Our loader-crane customers who shift sand, gravel and soil keep asking for a proper digging and rehandling bucket. I'd like us to make one: a hydraulic two-shell clamshell that hangs under the rotator. It should take 1,000 litres, so 1.6 tonnes of damp sand, and open to about 2,110 mm between the cutting edges. It has to dip between the sides of a truck body, so no wider than 2.1 m. Closed, it can't hang more than 1.3 m below the rotator flange, or short cranes won't lift it over the side boards. Keep it under 800 kg without the rotator, because every kilo comes off the payload.

The crane gives us 260 bar and up to 75 l/min, and nothing else: no electrics. The edges should press together with at least 20 kN when they meet, and a full close should take no more than 2 seconds at full flow. Both shells must close together, even when one meets harder ground. If a hose bursts, they must stay shut. The rotator bolts on with six M16 on a 173 mm circle. Its two hoses come down through the middle and end in 24-degree cone fittings, size 16S.

Drivers run these until they stall, bite after bite, in wet grit and frost, and stones get caught in the corners. I want half a million full-pressure closings before anything cracks. Greasing once a day is fine, and a yard workshop should be able to renew worn joints. We expect to sell about 60 a year. It's a middle-priced working tool, so cost matters, but not more than durability. How and where it gets made is up to you.

## Design

**What the bite asks for**

The worst load is the stall with the edges shut, not the sand. The lips meet 810 mm below the hinges, so 20 kN there needs 16.2 kNm on each shell. Half the sand (7.8 kN, about 0.12 m inside the hinge) tries to open a shell with only 0.9 kNm. Every bite ends in a stall, so fatigue sizes the levers.

**Where the cylinder goes**

| Option | At the brief's limits | Verdict |
|---|---|---|
| One level cylinder floating between the shells | Pushes both shells with one force; 600 mm between eyes | Chosen |
| One upright cylinder over the hinges | The same 600 mm above the hinges plus 816 mm below gives 1,416 mm, over 1,300 | Too tall |
| Two level cylinders end to end, anchored to the frame between them | 315 mm of ends plus 128 mm stroke each, 886 mm in all; the pins are 600 mm apart when open | Does not fit |
| 80 mm bore | 131 kN × 90/810 = 14.5 kN at the edges | Too weak on these levers |
| 100 mm bore | 22.7 kN; closes in 1.6 s | Chosen |
| 125 mm bore | 12,270 mm² × 256 mm ÷ 1.25 l/s = 2.5 s | Too slow on these levers |
| Toothed segments to keep the shells in step | 372 mm pitch radius, running in grit | Too large |
| Two diagonal links | Plain pins and bushes | Chosen |

The cylinder pins sit 106 mm from the hinges and swing across the upright. The ram's lever is 76 to 80 mm open and 90 mm closed. At 260 bar the push is 7,854 mm² × 26 MPa = 204 kN, or 18.4 kNm per shell. In the open position about 17 kN reaches the right edge.

The links make the shells meet on the centre line. Their price is a small unevenness when open: 76 degrees on the right, 73 on the left.

**Keeping the frame low**

The flange height is a stack from the hinge line: 106 mm to the cylinder axis at its highest, 142 to the top of the valve, 7 clear, a 40 mm cross member, a 15 mm rotator plate and the 8 mm hood. That makes 318 mm.

Each side of the frame is a box. A shell's hub runs inside it, so each 50 mm main pin is held at both ends. At stall a shell pulls on its hinges with 204 + 23 = 227 kN, or 113 kN per pin. On 37 mm of bronze that is 113,000/(50 × 37) = 61 MPa. This is high, but the joint hardly turns at that moment; the bush maker has yet to confirm it.

**From the ram to the cutting edge**

Lugs carry the push into a short 120 × 20 tube, which passes it to two hinge arms. The arms hold the long cross tube, the web and the top strip. A rib on the centre line ties these to the edge.

The tube lies 230 mm below the ram, so each half sees 102 kN × 0.23 m = 23.5 kNm, or 86 MPa of shear. Bending over the 141 mm from lug to arm adds 106 MPa. Together they make a principal stress of 154 MPa at the welds. As welded, that lasts 2 million × (80/154)³ = 280,000 closings, which is too few. The weld toes are therefore ground and peened, for an estimated 770,000. Arms and lugs leave a 13 mm land round the tube, room for fillets with a throat of 8 mm.

Each shell has a 5 mm skin with one 210 mm bend and a floor that falls 13 degrees to a 120 × 15 edge. The section up to the side edges is about 0.28 m². Twice that over 1.846 m is 1,030 litres, less some 20 for the tubes. A tongue on one side edge enters a notch in the other.

**Making 60 a year**

Castings would need patterns for several shapes at 120 or so a year each. Cut plate and turned rounds need only weld fixtures.

| Pieces | Material | Process and what it asks |
|---|---|---|
| Hood, frame walls, strips | S355, 6 and 8 mm | Laser; hood bent four times, belly strips rolled |
| Skin, end walls, side edges, rib, cutting edge | Wear steel 450 HB, 5 to 15 mm | Laser; skin rolled, edge bevelled; preheated for welding |
| Arms and lugs | S355, 20 mm; the four lugs beside the cylinder 25 mm | Laser; the lugs' seats bored in line after welding |
| Torque and cross tubes | S355 as drawn tube | Sawn; outside tolerance on the minus side, to enter cut holes |
| Hubs and bosses | S355 | Turned with stock; faced and bored after welding |
| Links | S355, 40 mm | Plasma cut; both eyes bored in one set-up |
| Pins | 42CrMo4 | Turned, induction hardened, ground |
| Bushes | Phosphor bronze | Turned, pressed in |
| Barrel, cap, rod | S355 | Turned; barrel honed, rod chromed |
| Piston; gland | C45; ductile iron | Turned; sealing and guiding diameters in one chucking |

**Oil, hoses and bought parts**

A pilot-operated check valve with relief is flanged onto the barrel, so no hose lies between it and the closing side. It is rated for 120 l/min; on opening, 75 × 7,854/5,890 = 100 l/min comes back through it. Seals, fittings, locknuts, dowels and grease nipples are bought.

The barrel travels 126 mm with the left shell. Two DN12 hoses run from unions inside the hood to the valve in rolling loops. Their bends come to about 72 mm by estimate and the hose allows 70, so spares must be the same flexible grade and length. With so little to spare, the bend has to be measured through the whole stroke, and the unions moved if it is tighter.

**Assembly and service**

1. Weld the shells and frame, bore all seats, coat, then press in bushes and dowels.
2. Pin the links and cylinder to the right shell, then bring up the left shell and drive its long pin.
3. Lower the frame over both, at a slant of 12 degrees from the left so that its boss passes the long pin's nut, and drive the four main pins from outside. Their nuts are reached through the lugs' 75 mm holes, or past the link lugs.
4. Connect the hoses, grease the ten nipples and pressure test.

Worn bushes press out, and a dowel in each pin's head stops it turning.

**Check against the brief**

| Target | Verdict |
|---|---|
| 1,000 litres, 1.6 t | Met: about 1,010 litres |
| Opening about 2,110 mm | Met: 2,108 mm |
| Width up to 2.1 m | Met: 1,870 mm |
| Closed height up to 1.3 m | Met: 318 + 816 = 1,134 mm |
| Under 800 kg | Met: specified at 697 kg, the sum of the assemblies |
| 20 kN at the edges | Not shown: 22.7 kN where they meet, before friction and about 1 kN for the sand; friction in pins and seals may take some 2 kN, which would leave just under 20; it has to be worked out, and the ram's levers lengthened if so |
| Close within 2 s | Met: 256 mm at 159 mm/s = 1.6 s |
| Shells close together | Met in motion by the links; their strength and the levers' when one shell takes the whole bite is to be tested, after larger link eyes and a sum for the levers |
| Shut after a hose burst | To be tested |
| Rotator bolts and hose fittings | Met: six 17 mm holes on 173 mm, a 130 mm hole for the hoses, two 16S unions |
| 500,000 closings | To be tested: about 630,000 by the sum below for even bites, far fewer for uneven ones; depends on the peened welds and the lugs' cut edges |
| Wet grit, frost, daily grease | To be tested |
| Middle price | Not costed |

In lugs 20 mm thick, the cut edges would reach an estimated 230 MPa at stall; machine-cut edges are fatigue class 125, so they would last 2 million × (125/230)³ = 320,000 closings, which is too few. The four lugs beside the cylinder, which take most of its push, are therefore 25 mm thick, which gives 230 × 20/25 = 184 MPa and about 630,000 closings. The link pins go in from between these lugs, where 122 mm is free. With 20 mm threads they would be 123 mm long, so all pins have 17 mm threads and the link pins measure 120 mm.

These weak spots stay open:
- A stone in one corner puts roughly 220 MPa into the cross tube. Its welds, at class 80, last about 96,000 such bites. It needs a stronger tube, unless the buyer, still to be asked, finds stones rarer than that.
- With one shell held, a link eye sees about 305 MPa: some 138,000 such bites at class 125. The eyes must grow.
- Oil runs at 11 m/s through the 12 mm fittings at full flow, and comes back at 15 m/s on opening, which costs pressure and heat. The loss has to be worked out and put to the buyer.

design.py (build123d, millimetres) builds the pieces and their assembly, and ends with product, the parts list, where each made piece names the folder of its shop programs. Its other words: bodies: what moves as one, the first standing still; joins: how the copies of a body hold; joints: a tree, each at 0 in the pose drawn; stops: copies that meet at the end of a range; loops: pins that close a linkage; cables: drawn only; order: each copy with the way it comes from, and how far; show: about six seconds of the product at work; stands: false if it is held, hung or bolted down; mounted: what a wall, door or bench holds; digs: goes into the ground; carries: the load of its use; yearly: how many are made in a year; spec: the ratings, loads, sizes and flows of such a product; drives: what moves each axis; tools: tool points with their payload. Part 1 of 2:

FILE: design.py
"""Hydraulic clamshell bucket for loader cranes: 1000 litres, 2110 mm opening, 260 bar."""

from math import acos, atan2, cos, degrees, dist, hypot, pi, radians, sin, sqrt, tan

from build123d import *


def around(r, angle, centre=(0, 0)):
    return centre[0] + r * cos(radians(angle)), centre[1] + r * sin(radians(angle))


def swung(point, angle):
    """A point of a shell, after the shell has opened by angle about its hinge."""
    return around(hypot(*point), degrees(atan2(point[1], point[0])) + angle)


# ---- Linkage. Shell sizes are those of the closed shell, from its hinge: x outward, y up.
HINGE_X = 372
RAM_PIN = (56, 90)
LINK_PIN = (-79, -64)  # on the right shell
RIGHT_OPEN = 76
LINK_L = dist((-HINGE_X - RAM_PIN[0], RAM_PIN[1]), (HINGE_X + LINK_PIN[0], LINK_PIN[1]))
LINK_END = (HINGE_X + swung(LINK_PIN, RIGHT_OPEN)[0], swung(LINK_PIN, RIGHT_OPEN)[1])
LEVER, SPAN = hypot(*RAM_PIN), dist((-HINGE_X, 0), LINK_END)
LEFT_OPEN = 180 - degrees(atan2(RAM_PIN[1], RAM_PIN[0]) + atan2(LINK_END[1], LINK_END[0] + HINGE_X)
                          + acos((LEVER**2 + SPAN**2 - LINK_L**2) / (2 * LEVER * SPAN)))
RAM_BASE = (-HINGE_X - swung(RAM_PIN, LEFT_OPEN)[0], swung(RAM_PIN, LEFT_OPEN)[1])
RAM_END = (HINGE_X + swung(RAM_PIN, RIGHT_OPEN)[0], swung(RAM_PIN, RIGHT_OPEN)[1])
RAM_L = dist(RAM_BASE, RAM_END)
STROKE = 2 * (HINGE_X + RAM_PIN[0]) - RAM_L

# ---- Pins and bushes
PIN_BORE, PIN_D, PIN_HEAD_D, PIN_HEAD_H = 50, 49.92, 70, 10  # H7/e8
PIN_THREAD, PIN_PITCH, PIN_THREAD_L = 45, 1.5, 17  # for a KM9 locknut and MB9 washer
GRINDING_RELIEF, THREAD_RELIEF, UNDERCUT_R = (49.3, 2.5, 15), (42.7, 5.2, 30), 0.8  # DIN 509 E, DIN 76 A: diameter, width, ramp
KEYWAY_W, KEYWAY_L, KEYWAY_FLOOR, SLOT_R = 6.5, 17, 19.5, 0.5  # for the washer's tongue
DOWEL_D, DOWEL_L, DOWEL_R, DOWEL_IN, NOTCH_W = 8, 24, 33, 14.5, 8.5  # keeps a pin from turning
DOWEL_SEAT_D, NOTCH_FLOOR = DOWEL_D - 0.03, DOWEL_R - NOTCH_W / 2
DOWEL_SIDE = {RAM_PIN: 180, LINK_PIN: 0}  # on the unloaded side of each lug's bore
WASHER_D, WASHER_BORE, WASHER_T, TAB_T = 72, 45.5, 4, 1.25
SEAT_D, BUSH_D, BUSH_BORE, FLANGE_D, FLANGE_T = 60, 60.09, 50.08, 72, 3  # pressing into the H7 seat closes the bore to 50
LONG_BUSH_L, SHORT_BUSH_L, GREASE_AT, GREASE_W, GREASE_D = 43, 21, 22, 4, 52
NIPPLE_THREAD, NIPPLE_PITCH, NIPPLE_CORE = 10, 1, 9  # DIN 71412 M10x1
GREASE_HOLE_D, GREASE_DEPTH, NIPPLE_DEPTH = 4, 65, 10
DRILL_POINT = 0.3  # of the diameter, at 118 degrees
VENT_D = 4  # in each tube that is welded shut
LEAD = 1  # lead-in chamfer
PLAY = 0.4  # least play in a cut hole before welding: bosses and hubs are turned, tubes drawn with all their tolerance on the minus side
WELD_LAND = 13  # room on tube and plate for a fillet with a throat of 8
FLOAT = 1  # beside each bush and hub

# ---- Frame: x along the opening, y across, z up from the hinge line
HOOD_T, HOOD_Y, HOOD_Z, TOP_X = 8, 247, 318, 156
KNEE_Z, KNEE_R, LEAN, SHOULDER_R = 149, 28, 15, 45  # outside radii
END_SLOPE, NOSE_R = 43.5, 66
CHIN, BELLY, ARCH_R = (368, -16, 62), (225, -121, 40), 520
ARCH_Z = BELLY[1] - sqrt((ARCH_R + BELLY[2]) ** 2 - BELLY[0] ** 2)
WALL_TOP = KNEE_Z - KNEE_R * tan(radians(LEAN / 2))
PANEL_FOOT = around(KNEE_R, LEAN, (HOOD_Y - KNEE_R, WALL_TOP))
PANEL_L = (HOOD_Z - SHOULDER_R * (1 - sin(radians(LEAN))) - PANEL_FOOT[1]) / cos(radians(LEAN))
TOP_Y = PANEL_FOOT[0] - PANEL_L * sin(radians(LEAN)) - SHOULDER_R * cos(radians(LEAN))
RECESS_L, RECESS_H, RECESS_R, RECESS_AT, RECESS_T, RECESS_LAP = 256, 60, 14, 84, 3, 12
ROTATOR_HOLE, ROTATOR_PCD, ROTATOR_BOLTS, ROTATOR_BOLT_D, ROTATOR_T = 130, 173, 6, 17, 15  # rotator flange, 6 x M16 on 173
ROTATOR_Z = HOOD_Z - HOOD_T - ROTATOR_T
INNER_Y, INNER_T = 180, 8
INNER_TOP = HOOD_Z - SHOULDER_R + sqrt((SHOULDER_R - HOOD_T) ** 2 - (INNER_Y + INNER_T - TOP_Y) ** 2)  # up to the hood's shoulder
BOX_W = HOOD_Y - HOOD_T - INNER_Y - INNER_T
CHEEK_T, CHEEK_INSET, CHEEK_CREST, CHEEK_DIP = 6, 4, (305, -90, 150), -30
END_T, END_L, END_TOP_Y, END_FOOT_Y, END_R, END_Z = 6, 215, 208, 248, 8, 296
WINDOW_AT, WINDOW_Y, WINDOW_R, END_STRIP_L = 63, 146, 25, 100
BELLY_T, BELLY_INSET, BELLY_ANGLE = 6, 5, 44  # closes the frame's box sides
MEMBER_W, MEMBER_T, MEMBER_R, MEMBER_X = 40, 4, 8, 132
BOSS_D, OUTER_BOSS_L, INNER_BOSS_L, INNER_BOSS_Y = 96, 28, 20, 172  # both stand proud of their walls, to be faced after welding
BRACKET_W, BRACKET_H, BRACKET_T, BRACKET_X, BRACKET_Z = 54, 168, 6, -80, 145
UNION_Y, UNION_PITCH, UNION_HOLE, UNION_NUT_T = 30, 120, 24.5, 8
RATING_W, RATING_H, RATING_T, RATING_Z, RATING_HOLES = 110, 60, 1.5, 70, (96, 46)  # on the far side

# ---- Shell
SHELL_Y, SIDE_T, WALL_T, SKIN_T = 923, 12, 5, 5  # half the inside width; plate thicknesses
TIP, FLOOR_SLOPE = (-HINGE_X, -810), 13
EDGE_W, EDGE_T, EDGE_IN, EDGE_LAND, EDGE_BEVEL, EDGE_PROUD = 120, 15, 7, 3, 35, 3  # bevelled 7 deep inside and 5 outside
BACK_X, BEND_R = 155, 210
STRIP_X, STRIP_T, STRIP_TOP, STRIP_W = 146, 12, -185, 110
STRIP_FOOT = STRIP_TOP - STRIP_W
SIDE_X, SIDE_CORNER, SIDE_CHAMFER = TIP[0] + 1, (-340, -204), -236
SIDE_INNER, SIDE_INNER_TOP = (-192, -378, 70), -268  # centre and radius of the inner corner
TONGUE_Y, TONGUE_W, TONGUE_H = -295, 64, 12
SIDE_HOLES, SIDE_HOLE_D = [(-152, -246), (-314, -708)], 18
CROSS, CROSS_D, CROSS_T = (15, -288), 76.1, 12
TORQUE, TORQUE_D, TORQUE_T = (81, -140), 120, 20
RING_R = (TORQUE_D + PLAY) / 2 + WELD_LAND  # of arms and lugs, round the torque tube
STIFFENER_T, STIFFENER_R, STIFFENER_TIP = 15, 54, (-268, -292, 12)
WEB_T, WEB_Y, WEB_RELIEF, WEB_RELIEF_R = 8, 366, 30, 45  # its ends are hollowed, to run out softly on tube and strip
WEB_TOP, WEB_X = CROSS[1] + WEB_T, CROSS[0] + CROSS_D / 2
RIB_T, RIB_H, RIB_TOE = 12, 45, 8
RIB_FLARE = 70  # this far before the skin's bend the rib begins to deepen, up to web and cross tube
HUB_D, HUB_L, HUB_PROUD = 80, 40, 4
HUB_Y = INNER_BOSS_Y + INNER_BOSS_L + FLOAT + HUB_L  # its outer face
OUTER_BOSS_Y = HUB_Y + FLANGE_T + FLOAT
ARM_T, ARM_LAP, ARM_FINGER = 20, 20, 8
ARM_HUB_R, ARM_HEEL, ARM_FOOT = 56, (-72, -80, 60), (-22, -243, 45)
HEEL_HOLE, HEEL_HOLE_D = around(6, DOWEL_SIDE[LINK_PIN], LINK_PIN), 68  # in the right shell's arms, round link pin and dowel
PIERCED_HUB_R = 62  # fuller on the heel's side of the hub, to make up for that hole
ARM_Y = HUB_Y - HUB_PROUD - ARM_T
TORQUE_Y = ARM_Y + ARM_T + WELD_LAND
LUG_T, LUG_Y, LUG_NOSE_R, LUG_TAIL_R, ACCESS_D = 20, 66, 50, 46, 75
RAM_LUG_T = 25  # of the four lugs beside the cylinder, which take most of its push
LUG_BACK_R = 80  # of the upper lugs, round the hinge axis, on the side that the ram stretches
LINK_T, LINK_W, LINK_EYE_D, LINK_NECK_R = 40, 32, 96, 100
LINK_LUG_Y = LUG_Y + RAM_LUG_T + LINK_T + 2 * (FLANGE_T + FLOAT)
LINK_Y = (LUG_Y + RAM_LUG_T + LINK_LUG_Y) / 2

# ---- Cylinder, 100/50 x 285. Stations are measured from the base pin
BORE, BARREL_D, BARREL_L, WELD_PREP = 100, 114.3, 455, 4
ROOT_GAP, ROOT_FACE, WELD_FLANK = 3, 1, 30  # the cap's weld goes right through the wall, on the spigot as its backing
ROOT_D = BORE + 2 * ROOT_FACE
FLANK_L = (BARREL_D - ROOT_D) / 2 * tan(radians(WELD_FLANK))
EYE_D, EYE_FLAT, EYE_SEAT_W, NIPPLE_LEAN = 85, 37.5, 60, -30  # the nipple leans away from the neck, to where the ring hardly bends
EYE_L = 2 * (LUG_Y - FLOAT - FLANGE_T)
CAP_L, CAP_SPIGOT, CAP_NECK_D, CAP_NECK_L, CAP_RIM, SPIGOT_D = 62.5, 25, 64, 12, 12, 99.9
BARREL_AT = EYE_FLAT + CAP_L - CAP_SPIGOT
PORT_D, CAP_PORT_AT, ROD_PORT_AT, PORT_H = 14, 111, 467, 80
GLAND_THREAD, GLAND_PITCH, MOUTH_THREAD_L, MOUTH_RELIEF_W, MOUTH_RELIEF_D, MOUTH_CONE = 105, 2, 24, 4, 105.5, 6
GLAND_L, GLAND_IN, GLAND_PILOT, GLAND_RELIEF_D, GLAND_BORE = 62, 50, 26, 102, 50
GLAND_AT = BARREL_AT + BARREL_L - GLAND_IN
GLAND_GROOVE = (94.4, 8, 5.8)  # diameter, start, width: O-ring 94x3.5 and its backup ring
ROD_SEAL_GROOVES, WIPER_GROOVE, WIPER_LIP_D = [(60, 22, 8.5), (60, 38, 8.5)], (58.6, 53, 5.5), 53
SEAL_GRIP = 1  # lips are drawn free, this far into what they press on
SPANNER_D, SPANNER_DEPTH, GLAND_PCD, PISTON_PCD = 8, 7, 85, 54
ROD_D, ROD_BODY, ROD_THREAD, ROD_PITCH, ROD_THREAD_L = 49.9, 367.7, 36, 2, 70  # 49.95 with its chrome
ROD_RELIEF, ROD_PILOT_D, ROD_PILOT_L, ROD_GROOVE, ROD_END_D = (33, 66, 4), 37.95, 20, (34, 78, 3.3), 40
ROD_L = ROD_THREAD_L + ROD_PILOT_L + ROD_BODY
PISTON_D, PISTON_L, PISTON_BOSS_D, PISTON_BOSS_L, PISTON_PILOT_D = 99.5, 95, 70, 20, 38
PISTON_AT = RAM_L - EYE_FLAT - ROD_BODY - PISTON_L
BAND_GROOVES, PISTON_GROOVE = [(97, 24, 10), (97, 61, 10)], (85, 42.5, 10)
BLOCK_W, BLOCK_TOP, BLOCK_H = 35, 102, 50
PAD_AT = 255  # the valve stays under the hood through the whole stroke
PAD_L, PAD_W, PAD_TOP, PAD_H, PAD_SCREWS, RISER_X, RISER_D = 60, 80, 96, 60, (30, 64), 15, 13
PAD_THREAD, PAD_CORE, PAD_TAP_DEPTH, PAD_DRILL_DEPTH = 8, 6.8, 15, 19
PORT_THREAD, PORT_PITCH, PORT_THREAD_L = 22, 1.5, 16  # ISO 9974 M22x1.5
VALVE_X, VALVE_W, VALVE_H, VALVE_GRIP, VALVE_SEAT, VALVE_SEAT_D = (-30, 40), 84, 46, 37.5, 2, 22
VALVE_PORTS = [(-19, 26), (19, 26)]  # y, z of the opening and closing ports
CONE_THREAD, STUD_L, HEX_L, CONE_L, SOCKET_D, SOCKET_L, OIL_D = 24, 14, 8, 14, 16, 8.5, 12  # ISO 8434-1 size 16S, M24x1.5
UNION_L, NUT_IN, NUT_L, HOSE_END_L, HOSE_D = 36, 12, 20, 52, 21
PIPE_D, PIPE_T, PIPE_SEAT_D, PIPE_SEAT_L, PIPE_IN = 20, 3, 20.25, 6, 5  # the pipes slide in their seats until they are welded
PIPE_AT, CAP_PIPE_AT = PAD_AT + PAD_L / 2 - PIPE_IN, CAP_PORT_AT + BLOCK_W / 2 - PIPE_IN
PIPE_L, CAP_PIPE_L = ROD_PORT_AT - BLOCK_W / 2 + PIPE_IN - PIPE_AT, PAD_AT - PAD_L / 2 + PIPE_IN - CAP_PIPE_AT
PRESSURE, FLOW = 260, 75  # bar, litres a minute
PISTON_AREA = pi * BORE**2 / 4
PUSH, RAM_SPEED = round(PISTON_AREA * PRESSURE / 10), round(FLOW * 1e6 / 60 / PISTON_AREA)  # N, mm a second
CLOSING_FORCE = round(PUSH * RAM_PIN[1] / -TIP[1])

BASE = (Align.CENTER, Align.CENTER, Align.MIN)


def edge_x(z):
    """Where the frame's sloping end lies at height z."""
    return HINGE_X + (NOSE_R - z * cos(radians(END_SLOPE))) / sin(radians(END_SLOPE))


def floor(along, up):
    """A point of the shell's floor, from the tip of the cutting edge."""
    return around(up, FLOOR_SLOPE + 90, around(along, FLOOR_SLOPE, TIP))


HINGE_Z = -swung(floor(0, -EDGE_LAND), LEFT_OPEN)[1]
EDGE_OUT = EDGE_T - EDGE_IN
SKIN_OUT = EDGE_PROUD - EDGE_OUT
BEVEL_L, BACK_BEVEL_L = EDGE_IN / tan(radians(EDGE_BEVEL)), (EDGE_OUT - EDGE_LAND) / tan(radians(EDGE_BEVEL))
BEND_ALONG = (BACK_X - BEND_R - floor(0, SKIN_OUT + BEND_R)[0]) / cos(radians(FLOOR_SLOPE))
BEND = floor(BEND_ALONG, SKIN_OUT + BEND_R)
SIDE_FOOT = (SIDE_INNER[0] - SIDE_INNER[2] - floor(0, EDGE_IN)[0]) / cos(radians(FLOOR_SLOPE))


def outline(*corners):
    """A face bounded by lines and arcs, anticlockwise round corners (x, y) and circles (x, y, r); r < 0 is hollow."""
    rounds = [(*c, 0)[:3] for c in corners]
    pairs = list(zip(rounds, rounds[1:] + rounds[:1]))
    normals = [degrees(atan2(b[1] - a[1], b[0] - a[0]) - acos(max(-1, min(1, (a[2] - b[2]) / dist(a[:2], b[:2]))))) for a, b in pairs]
    with BuildSketch() as face:
        with BuildLine():
            for (a, b), before, after in zip(pairs, normals[-1:] + normals, normals):
                start, end = around(a[2], after, a), around(b[2], after, b)
                if a[2]:
                    sweep = (after - before) % 360 - 360 * (a[2] < 0)
                    ThreePointArc(around(a[2], before, a), around(a[2], before + sweep / 2, a), start)
                if dist(start, end) > 0.001:
                    Line(start, end)
        make_face()
    return face.sketch


def mirrored(*corners):
    """The right half of an outline, and its mirror image after it."""
    return [*corners, *[(-c[0], *c[1:]) for c in reversed(corners) if c[0]]]


def groove(d, start, width):
    """The corners (r, z) of a groove's floor."""
    return [(d / 2, start), (d / 2, start + width)]


def grooved(d, *grooves):
    """The corners (r, z) of a face of diameter d as it passes its grooves."""
    return [p for g in grooves for p in ((d / 2, g[1]), *groove(*g), (d / 2, g[1] + g[2]))]


def half_section(*points):
    """The half section (r, z) of a round piece, ready to revolve about Z."""
    with BuildSketch(Plane.XZ) as face:
        with BuildLine():
            Polyline(*points, close=True)
        make_face()
    return face.sketch


def drilled(d, depth, thread=0, thread_depth=0):
    """What a drill, and then a tap, take out below z = 0."""
    mouth = groove(thread, -thread_depth, thread_depth) if thread else []
    with BuildPart() as hole:
        revolve(half_section((0, -depth - DRILL_POINT * d), *groove(d, -depth, depth - thread_depth), *mouth, (0, 0)), Axis.Z)
    return hole.part


def circles(builder, d):
    return builder.edges().filter_by(GeomType.CIRCLE).filter_by(lambda edge: abs(2 * edge.radius - d) < 0.01)


def ring_section(d, bore, length):
    """A sleeve with all four edges chamfered."""
    r, b = d / 2, bore / 2
    return half_section((b + LEAD, 0), (r - LEAD, 0), (r, LEAD), (r, length - LEAD), (r - LEAD, length), (b + LEAD, length), (b, length - LEAD), (b, LEAD))


# ================================================================ Frame

def side_face(*top, inset=0):
    """A side wall: the arch, belly and hinge noses that all walls share, then its own upper corners."""
    rounds = [(x, z, r - inset) for x, z, r in ((0, ARCH_Z, -ARCH_R), BELLY, CHIN, (HINGE_X, 0, NOSE_R))]
    with BuildSketch() as face:
        add(outline(*mirrored(*rounds, *top)))
        with Locations((-HINGE_X, 0), (HINGE_X, 0)):
            Circle((BOSS_D + PLAY) / 2, mode=Mode.SUBTRACT)
    return face.sketch


def panel_face():
    """The hood's leaning side, with the window of the recess."""
    with BuildSketch() as face:
        add(outline(*mirrored((edge_x(PANEL_FOOT[1]), 0), (edge_x(PANEL_FOOT[1] + PANEL_L * cos(radians(LEAN))), PANEL_L))))
        with Locations((0, RECESS_AT)):
            RectangleRounded(RECESS_L, RECESS_H, RECESS_R, mode=Mode.SUBTRACT)
    return face.sketch


PANEL = Plane((0, -PANEL_FOOT[0], PANEL_FOOT[1]), x_dir=(1, 0, 0), z_dir=(0, -cos(radians(LEAN)), sin(radians(LEAN))))
ROTATOR_SPOTS = [around(ROTATOR_PCD / 2, k * 360 / ROTATOR_BOLTS) for k in range(ROTATOR_BOLTS)]
RATING_SPOTS = [(i * RATING_HOLES[0] / 2, j * RATING_HOLES[1] / 2) for i in (-1, 1) for j in (-1, 1)]


def make_hood():
    with BuildPart() as hood:
        with BuildSketch(Plane.XZ.offset(HOOD_Y)):
            add(side_face((edge_x(WALL_TOP), WALL_TOP)))
        extrude(amount=-HOOD_T)
        with BuildSketch(Plane.XY.offset(WALL_TOP)):
            with Locations((0, HOOD_T / 2 - HOOD_Y)):
                Rectangle(2 * edge_x(PANEL_FOOT[1]), HOOD_T)
        revolve(axis=Axis((0, KNEE_R - HOOD_Y, WALL_TOP), (-1, 0, 0)), revolution_arc=LEAN)
        with BuildSketch(PANEL):
            add(panel_face())
        extrude(amount=-HOOD_T)
        with BuildSketch(Plane.XZ.offset(TOP_Y)):
            with Locations((0, HOOD_Z - HOOD_T / 2)):
                Rectangle(2 * TOP_X, HOOD_T)
        revolve(axis=Axis((0, -TOP_Y, HOOD_Z - SHOULDER_R), (1, 0, 0)), revolution_arc=90 - LEAN)
        mirror(about=Plane.XZ)
        with BuildSketch(Plane.XY.offset(HOOD_Z)):
            Rectangle(2 * TOP_X, 2 * TOP_Y)
            Circle(ROTATOR_HOLE / 2, mode=Mode.SUBTRACT)
            with Locations(*ROTATOR_SPOTS):
                Circle(ROTATOR_BOLT_D / 2, mode=Mode.SUBTRACT)
        extrude(amount=-HOOD_T)
        with BuildSketch(Plane.XZ.offset(-HOOD_Y)):  # M4 for the rating plate
            with Locations(*[(x, RATING_Z + z) for x, z in RATING_SPOTS]):
                Circle(2)
        extrude(amount=HOOD_T, mode=Mode.SUBTRACT)
    return hood.part


def make_rotator_plate():
    with BuildPart() as plate:
        with BuildSketch():
            Rectangle(2 * TOP_X, 2 * round(TOP_Y))
            Circle(ROTATOR_HOLE / 2, mode=Mode.SUBTRACT)
            with Locations(*ROTATOR_SPOTS):
                Circle(ROTATOR_BOLT_D / 2, mode=Mode.SUBTRACT)
        extrude(amount=ROTATOR_T)
    return plate.part


def make_inner_wall():
    with BuildPart() as wall:
        extrude(side_face((edge_x(INNER_TOP), INNER_TOP)), INNER_T)
    return wall.part


def make_cheek():
    with BuildPart() as cheek:
        extrude(side_face(CHEEK_CREST, (0, CHEEK_DIP), inset=CHEEK_INSET), CHEEK_T)
    return cheek.part


def make_end_plate():
    with BuildPart() as plate:
        with BuildSketch() as face:
            add(outline(*mirrored((WINDOW_Y, -WINDOW_AT), (INNER_Y, -END_L), (END_FOOT_Y, -END_L), (END_TOP_Y, 0))))
            fillet(face.vertices().group_by(Axis.Y)[1], WINDOW_R)
            fillet(face.vertices().group_by(Axis.Y)[-1], END_R)
        extrude(amount=END_T)
    return plate.part


def make_end_strip():
    with BuildPart() as strip:
        Box(BOX_W, END_STRIP_L, END_T, align=BASE)
    return strip.part


def make_belly_strip():
    with BuildPart() as strip:
        with BuildSketch(Plane.XZ.rotated((0, 0, 90 - BELLY_ANGLE / 2))):
            with Locations((ARCH_R + BELLY_INSET, 0)):
                Rectangle(BELLY_T, BOX_W, align=Align.MIN)
        revolve(axis=Axis.Z, revolution_arc=BELLY_ANGLE)
    return strip.part


def make_cross_member():
    with BuildPart() as member:
        with BuildSketch():
            RectangleRounded(MEMBER_W, MEMBER_W, MEMBER_R)
            RectangleRounded(MEMBER_W - 2 * MEMBER_T, MEMBER_W - 2 * MEMBER_T, MEMBER_R - MEMBER_T, mode=Mode.SUBTRACT)
        extrude(amount=INNER_Y, both=True)
        with BuildSketch(Plane.XZ):
            Circle(VENT_D / 2)
        extrude(amount=MEMBER_W, mode=Mode.SUBTRACT)
    return member.part


def make_recess_plate():
    with BuildPart() as plate:
        with BuildSketch():
            RectangleRounded(RECESS_L + 2 * RECESS_LAP, RECESS_H + 2 * RECESS_LAP, RECESS_R)
        extrude(amount=RECESS_T)
    return plate.part


def make_hose_bracket():
    with BuildPart() as bracket:
        with BuildSketch() as face:
            Rectangle(BRACKET_W, BRACKET_H, align=(Align.MIN, Align.CENTER))
            fillet(face.vertices().group_by(Axis.X)[-1], RECESS_R)
            with Locations((UNION_Y, -UNION_PITCH / 2), (UNION_Y, UNION_PITCH / 2)):
                Circle(UNION_HOLE / 2, mode=Mode.SUBTRACT)
        extrude(amount=BRACKET_T)
    return bracket.part


def make_outer_boss():
    with BuildPart() as boss:
        revolve(ring_section(BOSS_D, PIN_BORE, OUTER_BOSS_L), Axis.Z)
        with Locations((DOWEL_R, 0, OUTER_BOSS_L)):
            Hole(DOWEL_SEAT_D / 2)
    return boss.part


def make_inner_boss():
    with BuildPart() as boss:
        revolve(ring_section(BOSS_D, PIN_BORE, INNER_BOSS_L), Axis.Z)
    return boss.part


def make_rating_plate():
    with BuildPart() as plate:
        with BuildSketch():
            RectangleRounded(RATING_W, RATING_H, 4)
            with Locations(*RATING_SPOTS):
                Circle(4.5 / 2, mode=Mode.SUBTRACT)
        extrude(amount=RATING_T)
    return plate.part


# ================================================================ Shells

def make_skin():
    with BuildPart() as skin:
        extrude(outline(floor(EDGE_W, SKIN_OUT), (*BEND, BEND_R), (BACK_X, STRIP_FOOT), (BACK_X - SKIN_T, STRIP_FOOT),
                        (*BEND, SKIN_T - BEND_R), floor(EDGE_W, SKIN_OUT + SKIN_T)), SHELL_Y + WALL_T, both=True)
    return skin.part


def make_cutting_edge():
    with BuildPart() as edge:
        with BuildSketch(Plane.YZ):
            add(outline((BACK_BEVEL_L, 0), (EDGE_W, 0), (EDGE_W, EDGE_T), (BEVEL_L, EDGE_T), (0, EDGE_OUT), (0, EDGE_OUT - EDGE_LAND)))
        extrude(amount=SHELL_Y + SIDE_T, both=True)
    return edge.part


def make_top_strip():
    with BuildPart() as strip:
        Box(2 * SHELL_Y, STRIP_W, STRIP_T, align=BASE)
    return strip.part


def make_web():
    with BuildPart() as web:
        with BuildSketch():
            Rectangle(2 * WEB_Y, STRIP_X - WEB_X)
            with GridLocations(2 * (WEB_Y - WEB_RELIEF + WEB_RELIEF_R), 0, 2, 1):
                Circle(WEB_RELIEF_R, mode=Mode.SUBTRACT)
        extrude(amount=WEB_T)
    return web.part


def make_end_wall():
    with BuildPart() as wall:
        extrude(outline(floor(SIDE_FOOT, EDGE_IN), floor(EDGE_W, EDGE_IN), floor(EDGE_W, SKIN_OUT + SKIN_T), (*BEND, BEND_R - SKIN_T),
                        (BACK_X - SKIN_T, SIDE_INNER_TOP), SIDE_INNER), WALL_T)
    return wall.part


def side_edge_face(height, width):
    """The L-shaped side edge, with a tongue (height > 0) or a notch in its mating edge."""
    flank = abs(height)
    with BuildSketch() as face:
        add(outline(floor(1 / cos(radians(FLOOR_SLOPE)), tan(radians(EDGE_BEVEL)) / cos(radians(FLOOR_SLOPE))), floor(BEVEL_L, EDGE_IN), floor(SIDE_FOOT, EDGE_IN),
                    (*SIDE_INNER[:2], -SIDE_INNER[2]), (BACK_X - SKIN_T, SIDE_INNER_TOP), (STRIP_X + STRIP_T, SIDE_INNER_TOP), (STRIP_X + STRIP_T, STRIP_TOP),
                    SIDE_CORNER, (SIDE_X, SIDE_CHAMFER), (SIDE_X, TONGUE_Y + width / 2), (SIDE_X - height, TONGUE_Y + width / 2 - flank),
                    (SIDE_X - height, TONGUE_Y - width / 2 + flank), (SIDE_X, TONGUE_Y - width / 2)))
        with Locations(*SIDE_HOLES):
            Circle(SIDE_HOLE_D / 2, mode=Mode.SUBTRACT)
    return face.sketch


def make_tongued_edge():
    with BuildPart() as edge:
        extrude(side_edge_face(TONGUE_H, TONGUE_W), SIDE_T)
    return edge.part


def make_notched_edge():
    with BuildPart() as edge:
        extrude(side_edge_face(-TONGUE_H, TONGUE_W + 2), SIDE_T)
    return edge.part


def make_end_stiffener():
    with BuildPart() as stiffener:
        with BuildSketch():
            add(outline((*CROSS, STIFFENER_R), STIFFENER_TIP))
            with Locations(CROSS):
                Circle((CROSS_D + PLAY) / 2, mode=Mode.SUBTRACT)
        extrude(amount=STIFFENER_T)
    return stiffener.part


def make_rib():
    """The shell's backbone: it leads the bite from the cutting edge into top strip, web and cross tube."""
    inside, knee = SKIN_OUT + SKIN_T, floor(BEND_ALONG - RIB_FLARE, SKIN_OUT + BEND_R)
    with BuildPart() as rib:
        with BuildSketch():
            add(outline(floor(BEVEL_L, EDGE_IN), floor(EDGE_W, EDGE_IN), floor(EDGE_W, inside), (*BEND, BEND_R - SKIN_T), (BACK_X - SKIN_T, STRIP_FOOT),
                        (STRIP_X, STRIP_FOOT), (STRIP_X, CROSS[1]), (CROSS[0] - CROSS_D / 2 - WELD_LAND, CROSS[1]), (*knee, SKIN_T + RIB_H - BEND_R),
                        floor(1.5 * EDGE_W, inside + RIB_H), floor(BEVEL_L, EDGE_IN + RIB_TOE)))
            with Locations(CROSS):
                Circle((CROSS_D + PLAY) / 2, mode=Mode.SUBTRACT)
        extrude(amount=RIB_T)
    return rib.part


def make_cross_tube():
    with BuildPart() as tube:
        with BuildSketch():
            Circle(CROSS_D / 2)
            Circle(CROSS_D / 2 - CROSS_T, mode=Mode.SUBTRACT)
        extrude(amount=SHELL_Y, both=True)
        with BuildSketch(Plane.XZ):
            Circle(VENT_D / 2)
        extrude(amount=-CROSS_D, mode=Mode.SUBTRACT)
    return tube.part


def make_torque_tube():
    with BuildPart() as tube:
        with BuildSketch():
            Circle(TORQUE_D / 2)
            Circle(TORQUE_D / 2 - TORQUE_T, mode=Mode.SUBTRACT)
        extrude(amount=TORQUE_Y, both=True)
    return tube.part


def hinge_arm(hub_r):
    outside, lap = STRIP_X + STRIP_T + ARM_FINGER, STRIP_TOP - ARM_LAP
    with BuildPart() as arm:
        with BuildSketch():
            add(outline((ARM_HUB_R - hub_r, 0, hub_r), ARM_HEEL, ARM_FOOT, CROSS, (CROSS[0], WEB_TOP), (STRIP_X, WEB_TOP), (STRIP_X, STRIP_TOP),
                        (STRIP_X + STRIP_T + PLAY, STRIP_TOP), (STRIP_X + STRIP_T + PLAY, lap), (outside, lap), (outside, STRIP_TOP + ARM_FINGER), (*TORQUE, RING_R)))
            for centre, d in (((0, 0), HUB_D), (TORQUE, TORQUE_D), (CROSS, CROSS_D)):
                with Locations(centre):
                    Circle((d + PLAY) / 2, mode=Mode.SUBTRACT)
        extrude(amount=ARM_T)
    return arm.part


def make_hinge_arm():
    return hinge_arm(ARM_HUB_R)


def make_pierced_hinge_arm():
    """The right shell's arm: boring bar and dowel drill reach the link pins' seats through its heel."""
    with BuildPart() as arm:
        add(hinge_arm(PIERCED_HUB_R))
        with Locations((*HEEL_HOLE, ARM_T)):
            Hole(HEEL_HOLE_D / 2)
    return arm.part


def make_hub():
    with BuildPart() as hub:
        revolve(ring_section(HUB_D, SEAT_D, HUB_L), Axis.Z)
    return hub.part


def lug(rounds, pins, thickness=LUG_T, access=True):
    """A lever on the torque tube. The hole on the hinge axis passes the boring bar and the main pins' nuts."""
    with BuildPart() as lever:
        with BuildSketch():
            add(outline((*TORQUE, RING_R), *rounds))
            with Locations(TORQUE):
                Circle((TORQUE_D + PLAY) / 2, mode=Mode.SUBTRACT)
            if access:
                Circle(ACCESS_D / 2, mode=Mode.SUBTRACT)
            with Locations(*pins):
                Circle(PIN_BORE / 2, mode=Mode.SUBTRACT)
            with Locations(*[around(DOWEL_R, DOWEL_SIDE[centre], centre) for centre in pins]):
                Circle(DOWEL_SEAT_D / 2, mode=Mode.SUBTRACT)
        extrude(amount=thickness)
        chamfer(circles(lever, PIN_BORE), LEAD)
    return lever.part


def make_upper_lug():
    return lug([(*RAM_PIN, LUG_NOSE_R), (0, 0, LUG_BACK_R)], [RAM_PIN], RAM_LUG_T)


def make_outer_lug():
    """The upper lug's thinner twin, on the outer side of the link."""
    return lug([(*RAM_PIN, LUG_NOSE_R), (0, 0, LUG_BACK_R)], [RAM_PIN])


def make_drive_lug():
    return lug([(*RAM_PIN, LUG_NOSE_R), (*LINK_PIN, LUG_TAIL_R)], [RAM_PIN, LINK_PIN], RAM_LUG_T)


def make_link_lug():
    """Its dowel hole stays empty: drill and reamer pass through it to the drive lug"""
    return lug([(*LINK_PIN, LUG_TAIL_R)], [LINK_PIN], access=False)


# ================================================================ Links, pins and bushes

def make_link_bar():
    """One plate with both eyes. The nipples stand at its ends, where the eyes are least stressed."""
    r, neck_y = LINK_EYE_D / 2, LINK_W / 2 + LINK_NECK_R
    neck_x = sqrt((r + LINK_NECK_R) ** 2 - neck_y**2)
    with BuildPart() as bar:
        with BuildSketch():
            add(outline((0, 0, r), (neck_x, -neck_y, -LINK_NECK_R), (LINK_L - neck_x, -neck_y, -LINK_NECK_R),
                        (LINK_L, 0, r), (LINK_L - neck_x, neck_y, -LINK_NECK_R), (neck_x, neck_y, -LINK_NECK_R)))
            with Locations((0, 0), (LINK_L, 0)):
                Circle(SEAT_D / 2, mode=Mode.SUBTRACT)
        extrude(amount=LINK_T)
        chamfer(circles(bar, SEAT_D), LEAD)
        with Locations(*[Plane((x, 0, LINK_T / 2), z_dir=(out, 0, 0)) for x, out in ((0, -1), (LINK_L, 1))]):
            Cylinder(NIPPLE_THREAD / 2, LINK_EYE_D, align=BASE, mode=Mode.SUBTRACT)
    return bar.part


def undercut(d, width, angle, shoulder, top):
    """The corners (r, z) of a relief beside a shoulder, with its ramp up to diameter top."""
    return [*groove(d, shoulder, width - (top - d) / 2 / tan(radians(angle))), (top / 2, shoulder + width)]


def pin_profile(grip):
    """Head below z = 0, then shank and threaded end."""
    r, end = PIN_D / 2, grip + PIN_THREAD_L
    return [(0, -PIN_HEAD_H), (PIN_HEAD_D / 2 - 1.5, -PIN_HEAD_H), (PIN_HEAD_D / 2, 1.5 - PIN_HEAD_H), (PIN_HEAD_D / 2, 0),
            *undercut(*GRINDING_RELIEF, 0, PIN_D), (r, grip - 2 * LEAD), (r - LEAD, grip), *undercut(*THREAD_RELIEF, grip, PIN_THREAD),
            (PIN_THREAD / 2, end - PIN_PITCH), (PIN_THREAD / 2 - PIN_PITCH, end), (0, end)]


def pin(grip):
    with BuildPart() as bolt:
        revolve(half_section(*pin_profile(grip)), Axis.Z)
        fillet([circles(bolt, relief[0]).sort_by(Axis.Z)[0] for relief in (GRINDING_RELIEF, THREAD_RELIEF)], UNDERCUT_R)
        with Locations((NOTCH_FLOOR, 0, -PIN_HEAD_H)):  # notch for the dowel
            Box(PIN_D, NOTCH_W, PIN_HEAD_H, align=(Align.MIN, Align.CENTER, Align.MIN), mode=Mode.SUBTRACT)
        with BuildSketch(Plane.YZ.offset(KEYWAY_FLOOR)):
            with Locations((0, grip + PIN_THREAD_L)):
                SlotOverall(2 * KEYWAY_L, KEYWAY_W, rotation=90)
        extrude(amount=PIN_D, mode=Mode.SUBTRACT)
        for floor_x in (NOTCH_FLOOR, KEYWAY_FLOOR):
            bottom = bolt.faces().filter_by(Axis.X).filter_by_position(Axis.X, floor_x - 0.01, floor_x + 0.01)
            fillet(bottom.edges().filter_by(lambda e: e.geom_type == GeomType.CIRCLE or abs(e.center().Y) > 1), SLOT_R)
    return bolt.part


MAIN_HEAD_Y = OUTER_BOSS_Y + OUTER_BOSS_L
MAIN_GRIP, RAM_GRIP = MAIN_HEAD_Y - INNER_BOSS_Y, 2 * (LUG_Y + RAM_LUG_T)
LINK_GRIP, LONG_GRIP = LINK_LUG_Y + LUG_T - LUG_Y, 2 * (LINK_LUG_Y + LUG_T)
GREASE_Z = MAIN_HEAD_Y - (HUB_Y + FLANGE_T - GREASE_AT)


def make_main_pin():
    end = MAIN_GRIP + PIN_THREAD_L
    with BuildPart() as bolt:
        add(pin(MAIN_GRIP))
        with Locations((0, 0, end)):  # grease way
            add(drilled(NIPPLE_CORE, GREASE_DEPTH, NIPPLE_THREAD, NIPPLE_DEPTH), mode=Mode.SUBTRACT)
        with BuildSketch(Plane.XZ):
            with Locations((0, GREASE_Z)):
                Circle(GREASE_HOLE_D / 2)
        extrude(amount=-PIN_D, mode=Mode.SUBTRACT)
    return bolt.part


def make_ram_pin():
    return pin(RAM_GRIP)


def make_link_pin():
    return pin(LINK_GRIP)


def make_long_pin():
    return pin(LONG_GRIP)


def make_pin_washer():
    with BuildPart() as washer:
        with BuildSketch():
            Circle(WASHER_D / 2)
            Circle(WASHER_BORE / 2, mode=Mode.SUBTRACT)
        extrude(amount=WASHER_T)
    return washer.part


def bush_section(length, *grooves):
    b, r = BUSH_BORE / 2, BUSH_D / 2
    return half_section((b, LEAD), (b + LEAD, 0), (FLANGE_D / 2, 0), (FLANGE_D / 2, FLANGE_T), (r, FLANGE_T), (r, length - 2 * LEAD), (r - LEAD / 2, length),
                        (b + LEAD, length), (b, length - LEAD), *reversed(grooved(BUSH_BORE, *grooves)))


def make_long_bush():
    with BuildPart() as bush:
        revolve(bush_section(LONG_BUSH_L, (GREASE_D, GREASE_AT - GREASE_W / 2, GREASE_W)), Axis.Z)
    return bush.part


def make_short_bush():
    with BuildPart() as bush:
        revolve(bush_section(SHORT_BUSH_L), Axis.Z)
    return bush.part


# ================================================================ Cylinder

NIPPLE_WAY = (sin(radians(NIPPLE_LEAN)), cos(radians(NIPPLE_LEAN)), 0)


def make_cylinder_eye():
    with BuildPart() as eye:
        revolve(ring_section(EYE_D, SEAT_D, EYE_L), Axis.Z)
        with BuildSketch(Plane.YZ.offset(EYE_FLAT)):  # seat for the cap or the rod
            with Locations((0, EYE_L / 2)):
                Rectangle(EYE_D, EYE_SEAT_W)
        extrude(amount=EYE_D, mode=Mode.SUBTRACT)
        with BuildSketch(Plane((0, 0, EYE_L / 2), z_dir=NIPPLE_WAY)):
            Circle(NIPPLE_THREAD / 2)
        extrude(amount=EYE_D, mode=Mode.SUBTRACT)
    return eye.part


def make_cap():
    r, seat = BARREL_D / 2, CAP_L - CAP_SPIGOT
    with BuildPart() as cap:
        revolve(half_section((0, 0), (ROD_END_D / 2, 0), (CAP_NECK_D / 2, CAP_NECK_L), (r, seat - CAP_RIM), (r, seat - ROOT_GAP - FLANK_L),
                             *groove(ROOT_D, seat - ROOT_GAP, ROOT_GAP),  # this ledge sets the root gap, and melts into the weld
                             (SPIGOT_D / 2, seat), (SPIGOT_D / 2, CAP_L - LEAD), (SPIGOT_D / 2 - LEAD, CAP_L), (0, CAP_L)), Axis.Z)
    return cap.part


def make_barrel():
    r, b, relief = BARREL_D / 2, BORE / 2, BARREL_L - MOUTH_THREAD_L - MOUTH_RELIEF_W
    with BuildPart() as barrel:
        revolve(half_section((b, 0), (ROOT_D / 2, 0), (r, FLANK_L), (r, BARREL_L - LEAD), (r - LEAD, BARREL_L), (GLAND_THREAD / 2, BARREL_L),
                             (GLAND_THREAD / 2, relief + MOUTH_RELIEF_W), *reversed(groove(MOUTH_RELIEF_D, relief, MOUTH_RELIEF_W)),
                             (GLAND_THREAD / 2 - GLAND_PITCH / 2, relief), (b, relief - MOUTH_CONE)), Axis.Z)
        with BuildSketch(Plane.YZ):
            with Locations((0, CAP_PORT_AT - BARREL_AT), (0, ROD_PORT_AT - BARREL_AT)):
                Circle(PORT_D / 2)
        extrude(amount=BARREL_D, mode=Mode.SUBTRACT)
    return barrel.part


PAD_SPOTS = [(i * PAD_SCREWS[0] / 2, j * PAD_SCREWS[1] / 2) for i in (-1, 1) for j in (-1, 1)]


def oil_way(reach):
    """A pipe's seat in a face at z = 0, and the gallery that runs on to a riser, reach below it."""
    with BuildPart() as cavity:
        add(drilled(PIPE_SEAT_D, PIPE_SEAT_L))
        add(drilled(PORT_D, reach))
    return cavity.part


def make_valve_pad():
    with BuildPart() as pad:
        with Locations((0, 0, PAD_TOP - PAD_H)):
            Box(PAD_L, PAD_W, PAD_H, align=BASE)
        Cylinder(BARREL_D / 2, PAD_L, rotation=(0, 90, 0), mode=Mode.SUBTRACT)
        with Locations(*[Plane((out * PAD_L / 2, 0, PORT_H), z_dir=(out, 0, 0)) for out in (-1, 1)]):
            add(oil_way(PAD_L / 2 - RISER_X), mode=Mode.SUBTRACT)
        with Locations((0, 0, PAD_TOP)):
            with Locations((-RISER_X, 0), (RISER_X, 0)):
                add(drilled(RISER_D, PAD_TOP - PORT_H), mode=Mode.SUBTRACT)
            with Locations(*PAD_SPOTS):
                add(drilled(PAD_CORE, PAD_DRILL_DEPTH, PAD_THREAD, PAD_TAP_DEPTH), mode=Mode.SUBTRACT)
    return pad.part


def make_port_block():
    with BuildPart() as block:
        with Locations((0, 0, BLOCK_TOP - BLOCK_H)):
            Box(BLOCK_W, BLOCK_W, BLOCK_H, align=BASE)
        Cylinder(BARREL_D / 2, BLOCK_W, rotation=(0, 90, 0), mode=Mode.SUBTRACT)
        with Locations(Plane((-BLOCK_W / 2, 0, PORT_H), z_dir=(-1, 0, 0))):
            add(oil_way(BLOCK_W / 2), mode=Mode.SUBTRACT)
        with Locations(Rot(180, 0, 0)):
            add(drilled(RISER_D, PORT_H), mode=Mode.SUBTRACT)
    return block.part


def make_rod():
    r, pilot, shoulder = ROD_D / 2, ROD_PILOT_D / 2, ROD_THREAD_L + ROD_PILOT_L
    with BuildPart() as rod:
        revolve(half_section((0, 0), (ROD_THREAD / 2 - ROD_PITCH, 0), (ROD_THREAD / 2, ROD_PITCH), (ROD_THREAD / 2, ROD_RELIEF[1]), *groove(*ROD_RELIEF),
                             (pilot - LEAD / 2, ROD_THREAD_L), (pilot, ROD_THREAD_L + LEAD), *grooved(ROD_PILOT_D, ROD_GROOVE), (pilot, shoulder),
                             (r - LEAD, shoulder), (r, shoulder + 3 * LEAD), (r, ROD_L - 2 * WELD_PREP), (ROD_END_D / 2, ROD_L), (0, ROD_L)), Axis.Z)
    return rod.part


def make_piston():
    r, boss, pilot, front = PISTON_D / 2, PISTON_BOSS_D / 2, PISTON_PILOT_D / 2, PISTON_L - PISTON_BOSS_L
    with BuildPart() as piston:
        revolve(half_section((ROD_THREAD / 2, 0), (boss - LEAD, 0), (boss, LEAD), (boss, PISTON_BOSS_L), (r - LEAD, PISTON_BOSS_L), (r, PISTON_BOSS_L + LEAD),
                             *grooved(PISTON_D, BAND_GROOVES[0], PISTON_GROOVE, BAND_GROOVES[1]), (r, front - LEAD), (r - LEAD, front), (boss, front),
                             (boss, PISTON_L - LEAD), (boss - LEAD, PISTON_L), (pilot + LEAD, PISTON_L), (pilot, PISTON_L - 2 * LEAD),
                             (pilot, PISTON_L - ROD_PILOT_L), (ROD_THREAD / 2, PISTON_L - ROD_PILOT_L)), Axis.Z)
        with Locations(Rot(180, 0, 0)):  # for a face spanner
            with PolarLocations(PISTON_PCD / 2, 2):
                add(drilled(SPANNER_D, SPANNER_DEPTH), mode=Mode.SUBTRACT)
    return piston.part


def make_gland():
    r, pilot, thread, b = BARREL_D / 2, SPIGOT_D / 2, GLAND_THREAD / 2, GLAND_BORE / 2
    with BuildPart() as gland:
        revolve(half_section((b, LEAD), (b + LEAD, 0), (pilot - LEAD, 0), (pilot, 3 * LEAD), *grooved(SPIGOT_D, GLAND_GROOVE), (pilot, GLAND_PILOT),
                             (thread, GLAND_PILOT + thread - pilot), (thread, GLAND_IN - MOUTH_RELIEF_W),
                             *groove(GLAND_RELIEF_D, GLAND_IN - MOUTH_RELIEF_W, MOUTH_RELIEF_W), (r, GLAND_IN), (r, GLAND_L - 3 * LEAD), (r - 3 * LEAD, GLAND_L),
                             (WIPER_LIP_D / 2, GLAND_L), (WIPER_LIP_D / 2, sum(WIPER_GROOVE[1:])), *reversed(groove(*WIPER_GROOVE)), (b, WIPER_GROOVE[1]),
                             *reversed(grooved(GLAND_BORE, *ROD_SEAL_GROOVES))), Axis.Z)
        with Locations((0, 0, GLAND_L)):  # for a face spanner
            with PolarLocations(GLAND_PCD / 2, 4, 45):
                add(drilled(SPANNER_D, SPANNER_DEPTH), mode=Mode.SUBTRACT)
    return gland.part


def pipe(length):
    with BuildPart() as tube:
        with BuildSketch():
            Circle(PIPE_D / 2)
            Circle(PIPE_D / 2 - PIPE_T, mode=Mode.SUBTRACT)
        extrude(amount=length)
    return tube.part


def make_pipe():
    return pipe(PIPE_L)


def make_cap_pipe():
    return pipe(CAP_PIPE_L)


# ================================================================ Bought parts

def turned(*points):
    with BuildPart() as part:
        revolve(half_section(*points), Axis.Z)
    return part.part


def make_locknut():
    with BuildPart() as nut:
        revolve(half_section((PIN_THREAD / 2, 0), (28, 0), (32.5, 2.5), (32.5, 10), (PIN_THREAD / 2, 10)), Axis.Z)
        with PolarLocations(32.5, 4):
            Box(5, 6, 10, align=BASE, mode=Mode.SUBTRACT)
    return nut.part


def make_tab_washer():
    with BuildPart() as washer:
        with BuildSketch():
            Circle(28)
            with PolarLocations(30.75, 16, 360 / 17, 360 * 16 / 17):
                Rectangle(7.5, 5.5)
            Circle(PIN_THREAD / 2 + 0.1, mode=Mode.SUBTRACT)
            with Locations((20, 0)):  # the tongue, and the root of the tab that is bent into the nut
                Rectangle(11.5, 5.8, align=(Align.MIN, Align.CENTER))
        extrude(amount=TAB_T)
        with Locations((31.5 - TAB_T / 2, 0)):
            Box(TAB_T, 5.8, 6, align=BASE)
    return washer.part


def make_dowel():
    with BuildPart() as dowel:
        Cylinder(DOWEL_D / 2, DOWEL_L, align=BASE)
        chamfer(dowel.edges().filter_by(GeomType.CIRCLE), 0.8)
    return dowel.part


def make_nipple():
    with BuildPart() as nipple:
        revolve(half_section((1, -5.5), (5, -5.5), (5, 0), (4, 0), (4, 4), (2.4, 7), (2.4, 8), (3.25, 10), (2.2, 12.5), (1, 12.5)), Axis.Z)
        with BuildSketch():
            RegularPolygon(5.5, 6, major_radius=False)
            Circle(1, mode=Mode.SUBTRACT)
        extrude(amount=3.5)
    return nipple.part


def make_v_ring():
    r = HUB_D / 2 - SEAL_GRIP  # fitted width 9; its free bore of 72 is drawn almost stretched to the hub
    return turned((r, 9), (r, 2.5), (r + 5, -SEAL_GRIP), (r + 6, -SEAL_GRIP), (r + 6, 0.5), (r + 2.5, 3.2), (r + 6, 3.2), (r + 6, 6), (r + 4, 9))


def make_rod_seal():
    b, r = ROD_D / 2, ROD_SEAL_GROOVES[0][0] / 2
    return turned((b - SEAL_GRIP / 2, 0), (b + 1.3, 0), ((b + r) / 2, 3.5), (r - 1.3, 0), (r + SEAL_GRIP / 2, 0), (r, 5), (r, 8), (b, 8), (b, 5))


def make_wiper():
    b, r, w = ROD_D / 2, WIPER_GROOVE[0] / 2, WIPER_GROOVE[2] - 0.2
    lip = b - 0.6 * SEAL_GRIP
    return turned((b, 0), (r, 0), (r, w), (WIPER_LIP_D / 2, w), (WIPER_LIP_D / 2, 7), (b + 0.5, 9), (lip, 9), (lip, 3))


def make_piston_seal():
    b, r, w = PISTON_GROOVE[0] / 2, BORE / 2, PISTON_GROOVE[2] - 0.4
    return turned((b, 1), (b + 1, 0), (r - 2.5, 0), (r + SEAL_GRIP, 3), (r + SEAL_GRIP, w - 3), (r - 2.5, w), (b + 1, w), (b, w - 1))


def make_guide_band():
    with BuildPart() as band:
        with BuildSketch(Plane.XZ):
            with Locations((BAND_GROOVES[0][0] / 2, 0)):
                Rectangle(1.48, 9.7, align=Align.MIN)
        revolve(axis=Axis.Z, revolution_arc=357)
    return band.part


def make_backup_ring():
    return turned(*groove(GLAND_GROOVE[0], 0, 1.4), *reversed(groove(BORE, 0, 1.4)))


def o_ring(bore, cord):
    with BuildPart() as ring:
        Torus((bore + cord) / 2, cord / 2)
    return ring.part


def make_valve():
    with BuildPart() as valve:
        with Locations((VALVE_X[0], -VALVE_W / 2)):
            Box(VALVE_X[1] - VALVE_X[0], VALVE_W, VALVE_H, align=Align.MIN)
        with BuildSketch(Plane.YZ.offset(VALVE_X[0])):  # heads of the check and relief cartridges
            with Locations(*VALVE_PORTS):
                RegularPolygon(13.5, 6, major_radius=False)
        extrude(amount=-8)
        with Locations(*[(x, y, VALVE_H) for x, y in PAD_SPOTS]):
            CounterBoreHole(4.5, 7, VALVE_H - VALVE_GRIP)
        with Locations((-RISER_X, 0), (RISER_X, 0)):
            Cylinder(VALVE_SEAT_D / 2, VALVE_SEAT, align=BASE, mode=Mode.SUBTRACT)
        with BuildSketch(Plane.YZ.offset(VALVE_X[1])):
            with Locations(*VALVE_PORTS):
                Circle(PORT_THREAD / 2)
        extrude(amount=-PORT_THREAD_L, mode=Mode.SUBTRACT)
        for x, (y, z) in zip((RISER_X, -RISER_X), VALVE_PORTS):
            way = [(VALVE_X[1], y, z), (x, y, z), (x, 0, z), (x, 0, 0)]
            for a, b in zip(way, way[1:]):  # galleries; the poppets inside the cartridges are left out
                with Locations((Vector(a) + Vector(b)) / 2):
                    Box(*[abs(p - q) + OIL_D for p, q in zip(a, b)], mode=Mode.SUBTRACT)
    return valve.part


def fitting(tail_d, tail_l, flats):
    """A hexagon on z = 0, with a 16S cone end above it and a threaded tail below."""
    top = HEX_L + CONE_L
    with BuildPart() as body:
        revolve(half_section((0, -tail_l), (tail_d / 2, -tail_l), (tail_d / 2, 0), (CONE_THREAD / 2, HEX_L), (CONE_THREAD / 2, top), (0, top)), Axis.Z)
        with BuildSketch():
            RegularPolygon(flats / 2, 6, major_radius=False)
        extrude(amount=HEX_L)
        with Locations((0, 0, top)):
            CounterBoreHole(OIL_D / 2, SOCKET_D / 2, SOCKET_L)  # the 24 degree cone is drawn straight
    return body.part


def make_stud_coupling():
    return fitting(PORT_THREAD, STUD_L, 27)


def make_bulkhead_union():
    with BuildPart() as union:
        add(fitting(CONE_THREAD, UNION_L, 32))
        with Locations((0, 0, -UNION_L)):  # takes the elbow of the rotator's hose, ISO 8434-1 size 16S
            Cylinder(SOCKET_D / 2, SOCKET_L, align=BASE, mode=Mode.SUBTRACT)
    return union.part

def make_hose_end():
    with BuildPart() as end:
        with BuildSketch():
            RegularPolygon(30 / 2, 6, major_radius=False)
            Circle(OIL_D / 2, mode=Mode.SUBTRACT)
        extrude(amount=NUT_L)
        Cylinder(CONE_THREAD / 2, NUT_IN, align=BASE, mode=Mode.SUBTRACT)
        revolve(half_section((OIL_D / 2, NUT_L), (9, NUT_L), (9, NUT_L + 4), (12.5, NUT_L + 4), (12.5, HOSE_END_L), (OIL_D / 2, HOSE_END_L)), Axis.Z)
    return end.part


def make_union_nut():
    with BuildPart() as nut:
        with BuildSketch():
            RegularPolygon(32 / 2, 6, major_radius=False)
            Circle(CONE_THREAD / 2, mode=Mode.SUBTRACT)
        extrude(amount=UNION_NUT_T)
    return nut.part


def screw(d, length, head, key):
    """A socket screw; head is the outline (r, z) of its head."""
    with BuildPart() as bolt:
        revolve(half_section((0, -length), (0.42 * d, -length), (d / 2, 0.08 * d - length), (d / 2, 0), *head, (0, head[-1][1])), Axis.Z)
        with BuildSketch(Plane.XY.offset(head[-1][1])):
            RegularPolygon(key / 2, 6, major_radius=False)
        extrude(amount=-0.55 * head[-1][1], mode=Mode.SUBTRACT)
    return bolt.part


def make_valve_screw():
    return screw(8, 50, [(6.5, 0), (6.5, 7.2), (5.8, 8)], 6)


def make_plate_screw():
    return screw(4, 8, [(3.8, 0), (3.8, 0.4), (3.3, 1.1), (2.5, 1.8), (1.6, 2.2)], 2.5)


# ================================================================ Places

def heading(a, b):
    """From a towards b, both (x, z) of the frame."""
    return Pos(a[0], 0, HINGE_Z + a[1]) * Rot(0, -degrees(atan2(b[1] - a[1], b[0] - a[0])), 0)


FRAME = Pos(0, 0, HINGE_Z)
HALVES = [FRAME, FRAME * Rot(0, 0, 180)]
RIGHT, LEFT = SHELLS = [half * Pos(HINGE_X, 0, 0) * Rot(0, -angle, 0) for half, angle in zip(HALVES, (RIGHT_OPEN, LEFT_OPEN))]
RAM, LINK = heading(RAM_BASE, RAM_END), heading(RAM_BASE, LINK_END)
EYES = [RAM, RAM * Pos(RAM_L, 0, 0) * Rot(0, 0, 180)]
SIDES = (-1, 1)
SLOPE = Plane((TOP_X, 0, END_Z), x_dir=(0, 1, 0), z_dir=(sin(radians(END_SLOPE)), 0, cos(radians(END_SLOPE)))).location
FAR_WALL = FRAME * Plane((0, HOOD_Y, RATING_Z), x_dir=(-1, 0, 0), z_dir=(0, 1, 0)).location
BRACKET = FRAME * Plane((BRACKET_X, -INNER_Y, BRACKET_Z), x_dir=(0, 1, 0), z_dir=(1, 0, 0)).location
VALVE = RAM * Pos(PAD_AT, 0, PAD_TOP)


def upright(y, thickness=0, side=1):
    """A plate that stands across Y, its inner face at y on that side."""
    return Pos(0, y + thickness if side > 0 else -y, 0) * Rot(90, 0, 0)


def on_axis(centre, y, way):
    """A round piece on an axis along Y, which starts at y and points that way."""
    return Pos(centre[0], y, centre[1]) * Rot(-90 * way, 0, 0)


def on_ram(station, height=0, way=1):
    return RAM * Plane((station, 0, height), x_dir=(0, 0, 1), z_dir=(way, 0, 0)).location


HINGES = [half * Pos(HINGE_X, 0, 0) * Rot(0, 180, 0) for half in HALVES]
PINS = [*[(hinge * on_axis((0, 0), side * MAIN_HEAD_Y, -side), MAIN_GRIP) for hinge in HINGES for side in SIDES],
        (RIGHT * on_axis(RAM_PIN, RAM_GRIP / 2, -1) * Rot(0, 0, DOWEL_SIDE[RAM_PIN]), RAM_GRIP),
        *[(RIGHT * on_axis(LINK_PIN, side * LUG_Y, side), LINK_GRIP) for side in SIDES],
        (LEFT * on_axis(RAM_PIN, -LONG_GRIP / 2, 1) * Rot(0, 0, DOWEL_SIDE[RAM_PIN]), LONG_GRIP)]
LINK_EYES = [LINK * Pos(x, side * LINK_Y, 0) for side in SIDES for x in (0, LINK_L)]
LINK_NIPPLES = [place * Rot(0, 90 * out, 0) * Pos(0, 0, LINK_EYE_D / 2) for place, out in zip(LINK_EYES, SIDES * 2)]
BLOCKS = [RAM * Pos(ROD_PORT_AT, 0, 0), RAM * Pos(CAP_PORT_AT, 0, 0) * Rot(0, 0, 180)]
COUPLINGS = [VALVE * Pos(VALVE_X[1], y, z) * Rot(0, 90, 0) for y, z in VALVE_PORTS]
UNIONS = [BRACKET * Pos(UNION_Y, side * UNION_PITCH / 2, BRACKET_T) for side in SIDES]
NUT_ON = Pos(0, 0, HEX_L + CONE_L - NUT_IN)
HOSE_ENDS = [place * NUT_ON for place in COUPLINGS + UNIONS]

if __name__ == "__main__":
    inner_wall, cheek, end_plate, end_strip, belly_strip = make_inner_wall(), make_cheek(), make_end_plate(), make_end_strip(), make_belly_strip()
    cross_member, recess_plate, outer_boss, inner_boss = make_cross_member(), make_recess_plate(), make_outer_boss(), make_inner_boss()
    skin, cutting_edge, top_strip, web, rib, end_wall = make_skin(), make_cutting_edge(), make_top_strip(), make_web(), make_rib(), make_end_wall()
    tongued_edge, notched_edge, stiffener, cross_tube = make_tongued_edge(), make_notched_edge(), make_end_stiffener(), make_cross_tube()
    torque_tube, arm, hub, upper_lug, drive_lug, link_lug = make_torque_tube(), make_hinge_arm(), make_hub(), make_upper_lug(), make_drive_lug(), make_link_lug()
    link_bar, eye, long_bush, short_bush = make_link_bar(), make_cylinder_eye(), make_long_bush(), make_short_bush()
    main_pin, link_pin, washer, tab_washer, locknut, dowel = make_main_pin(), make_link_pin(), make_pin_washer(), make_tab_washer(), make_locknut(), make_dowel()
    nipple, v_ring, rod_seal, band, valve_screw, plate_screw = make_nipple(), make_v_ring(), make_rod_seal(), make_guide_band(), make_valve_screw(), make_plate_screw()
    coupling, union, union_nut, hose_end = make_stud_coupling(), make_bulkhead_union(), make_union_nut(), make_hose_end()
    pierced_arm, outer_lug, port_block, valve_ring = make_pierced_hinge_arm(), make_outer_lug(), make_port_block(), o_ring(17, 2.5)
    assembly = Compound(children=[
        FRAME * make_hood(),  # Hood-1
        FRAME * Pos(0, 0, ROTATOR_Z) * make_rotator_plate(),  # Rotator plate-1
        *[half * upright(INNER_Y, INNER_T, -1) * inner_wall for half in HALVES],  # Inner wall
        *[half * upright(HOOD_Y, CHEEK_T, -1) * cheek for half in HALVES],  # Cheek
        *[half * SLOPE * end_plate for half in HALVES],  # End plate
        *[half * SLOPE * Pos(side * (INNER_Y + INNER_T + BOX_W / 2), -END_L - END_STRIP_L / 2, -END_T) * end_strip for half in HALVES for side in SIDES],  # End strip
        *[half * Pos(0, 0, ARCH_Z) * upright(INNER_Y + INNER_T, BOX_W, -1) * belly_strip for half in HALVES],  # Belly strip
        *[half * Pos(MEMBER_X, 0, ROTATOR_Z - MEMBER_W / 2) * upright(0) * cross_member for half in HALVES],  # Cross member
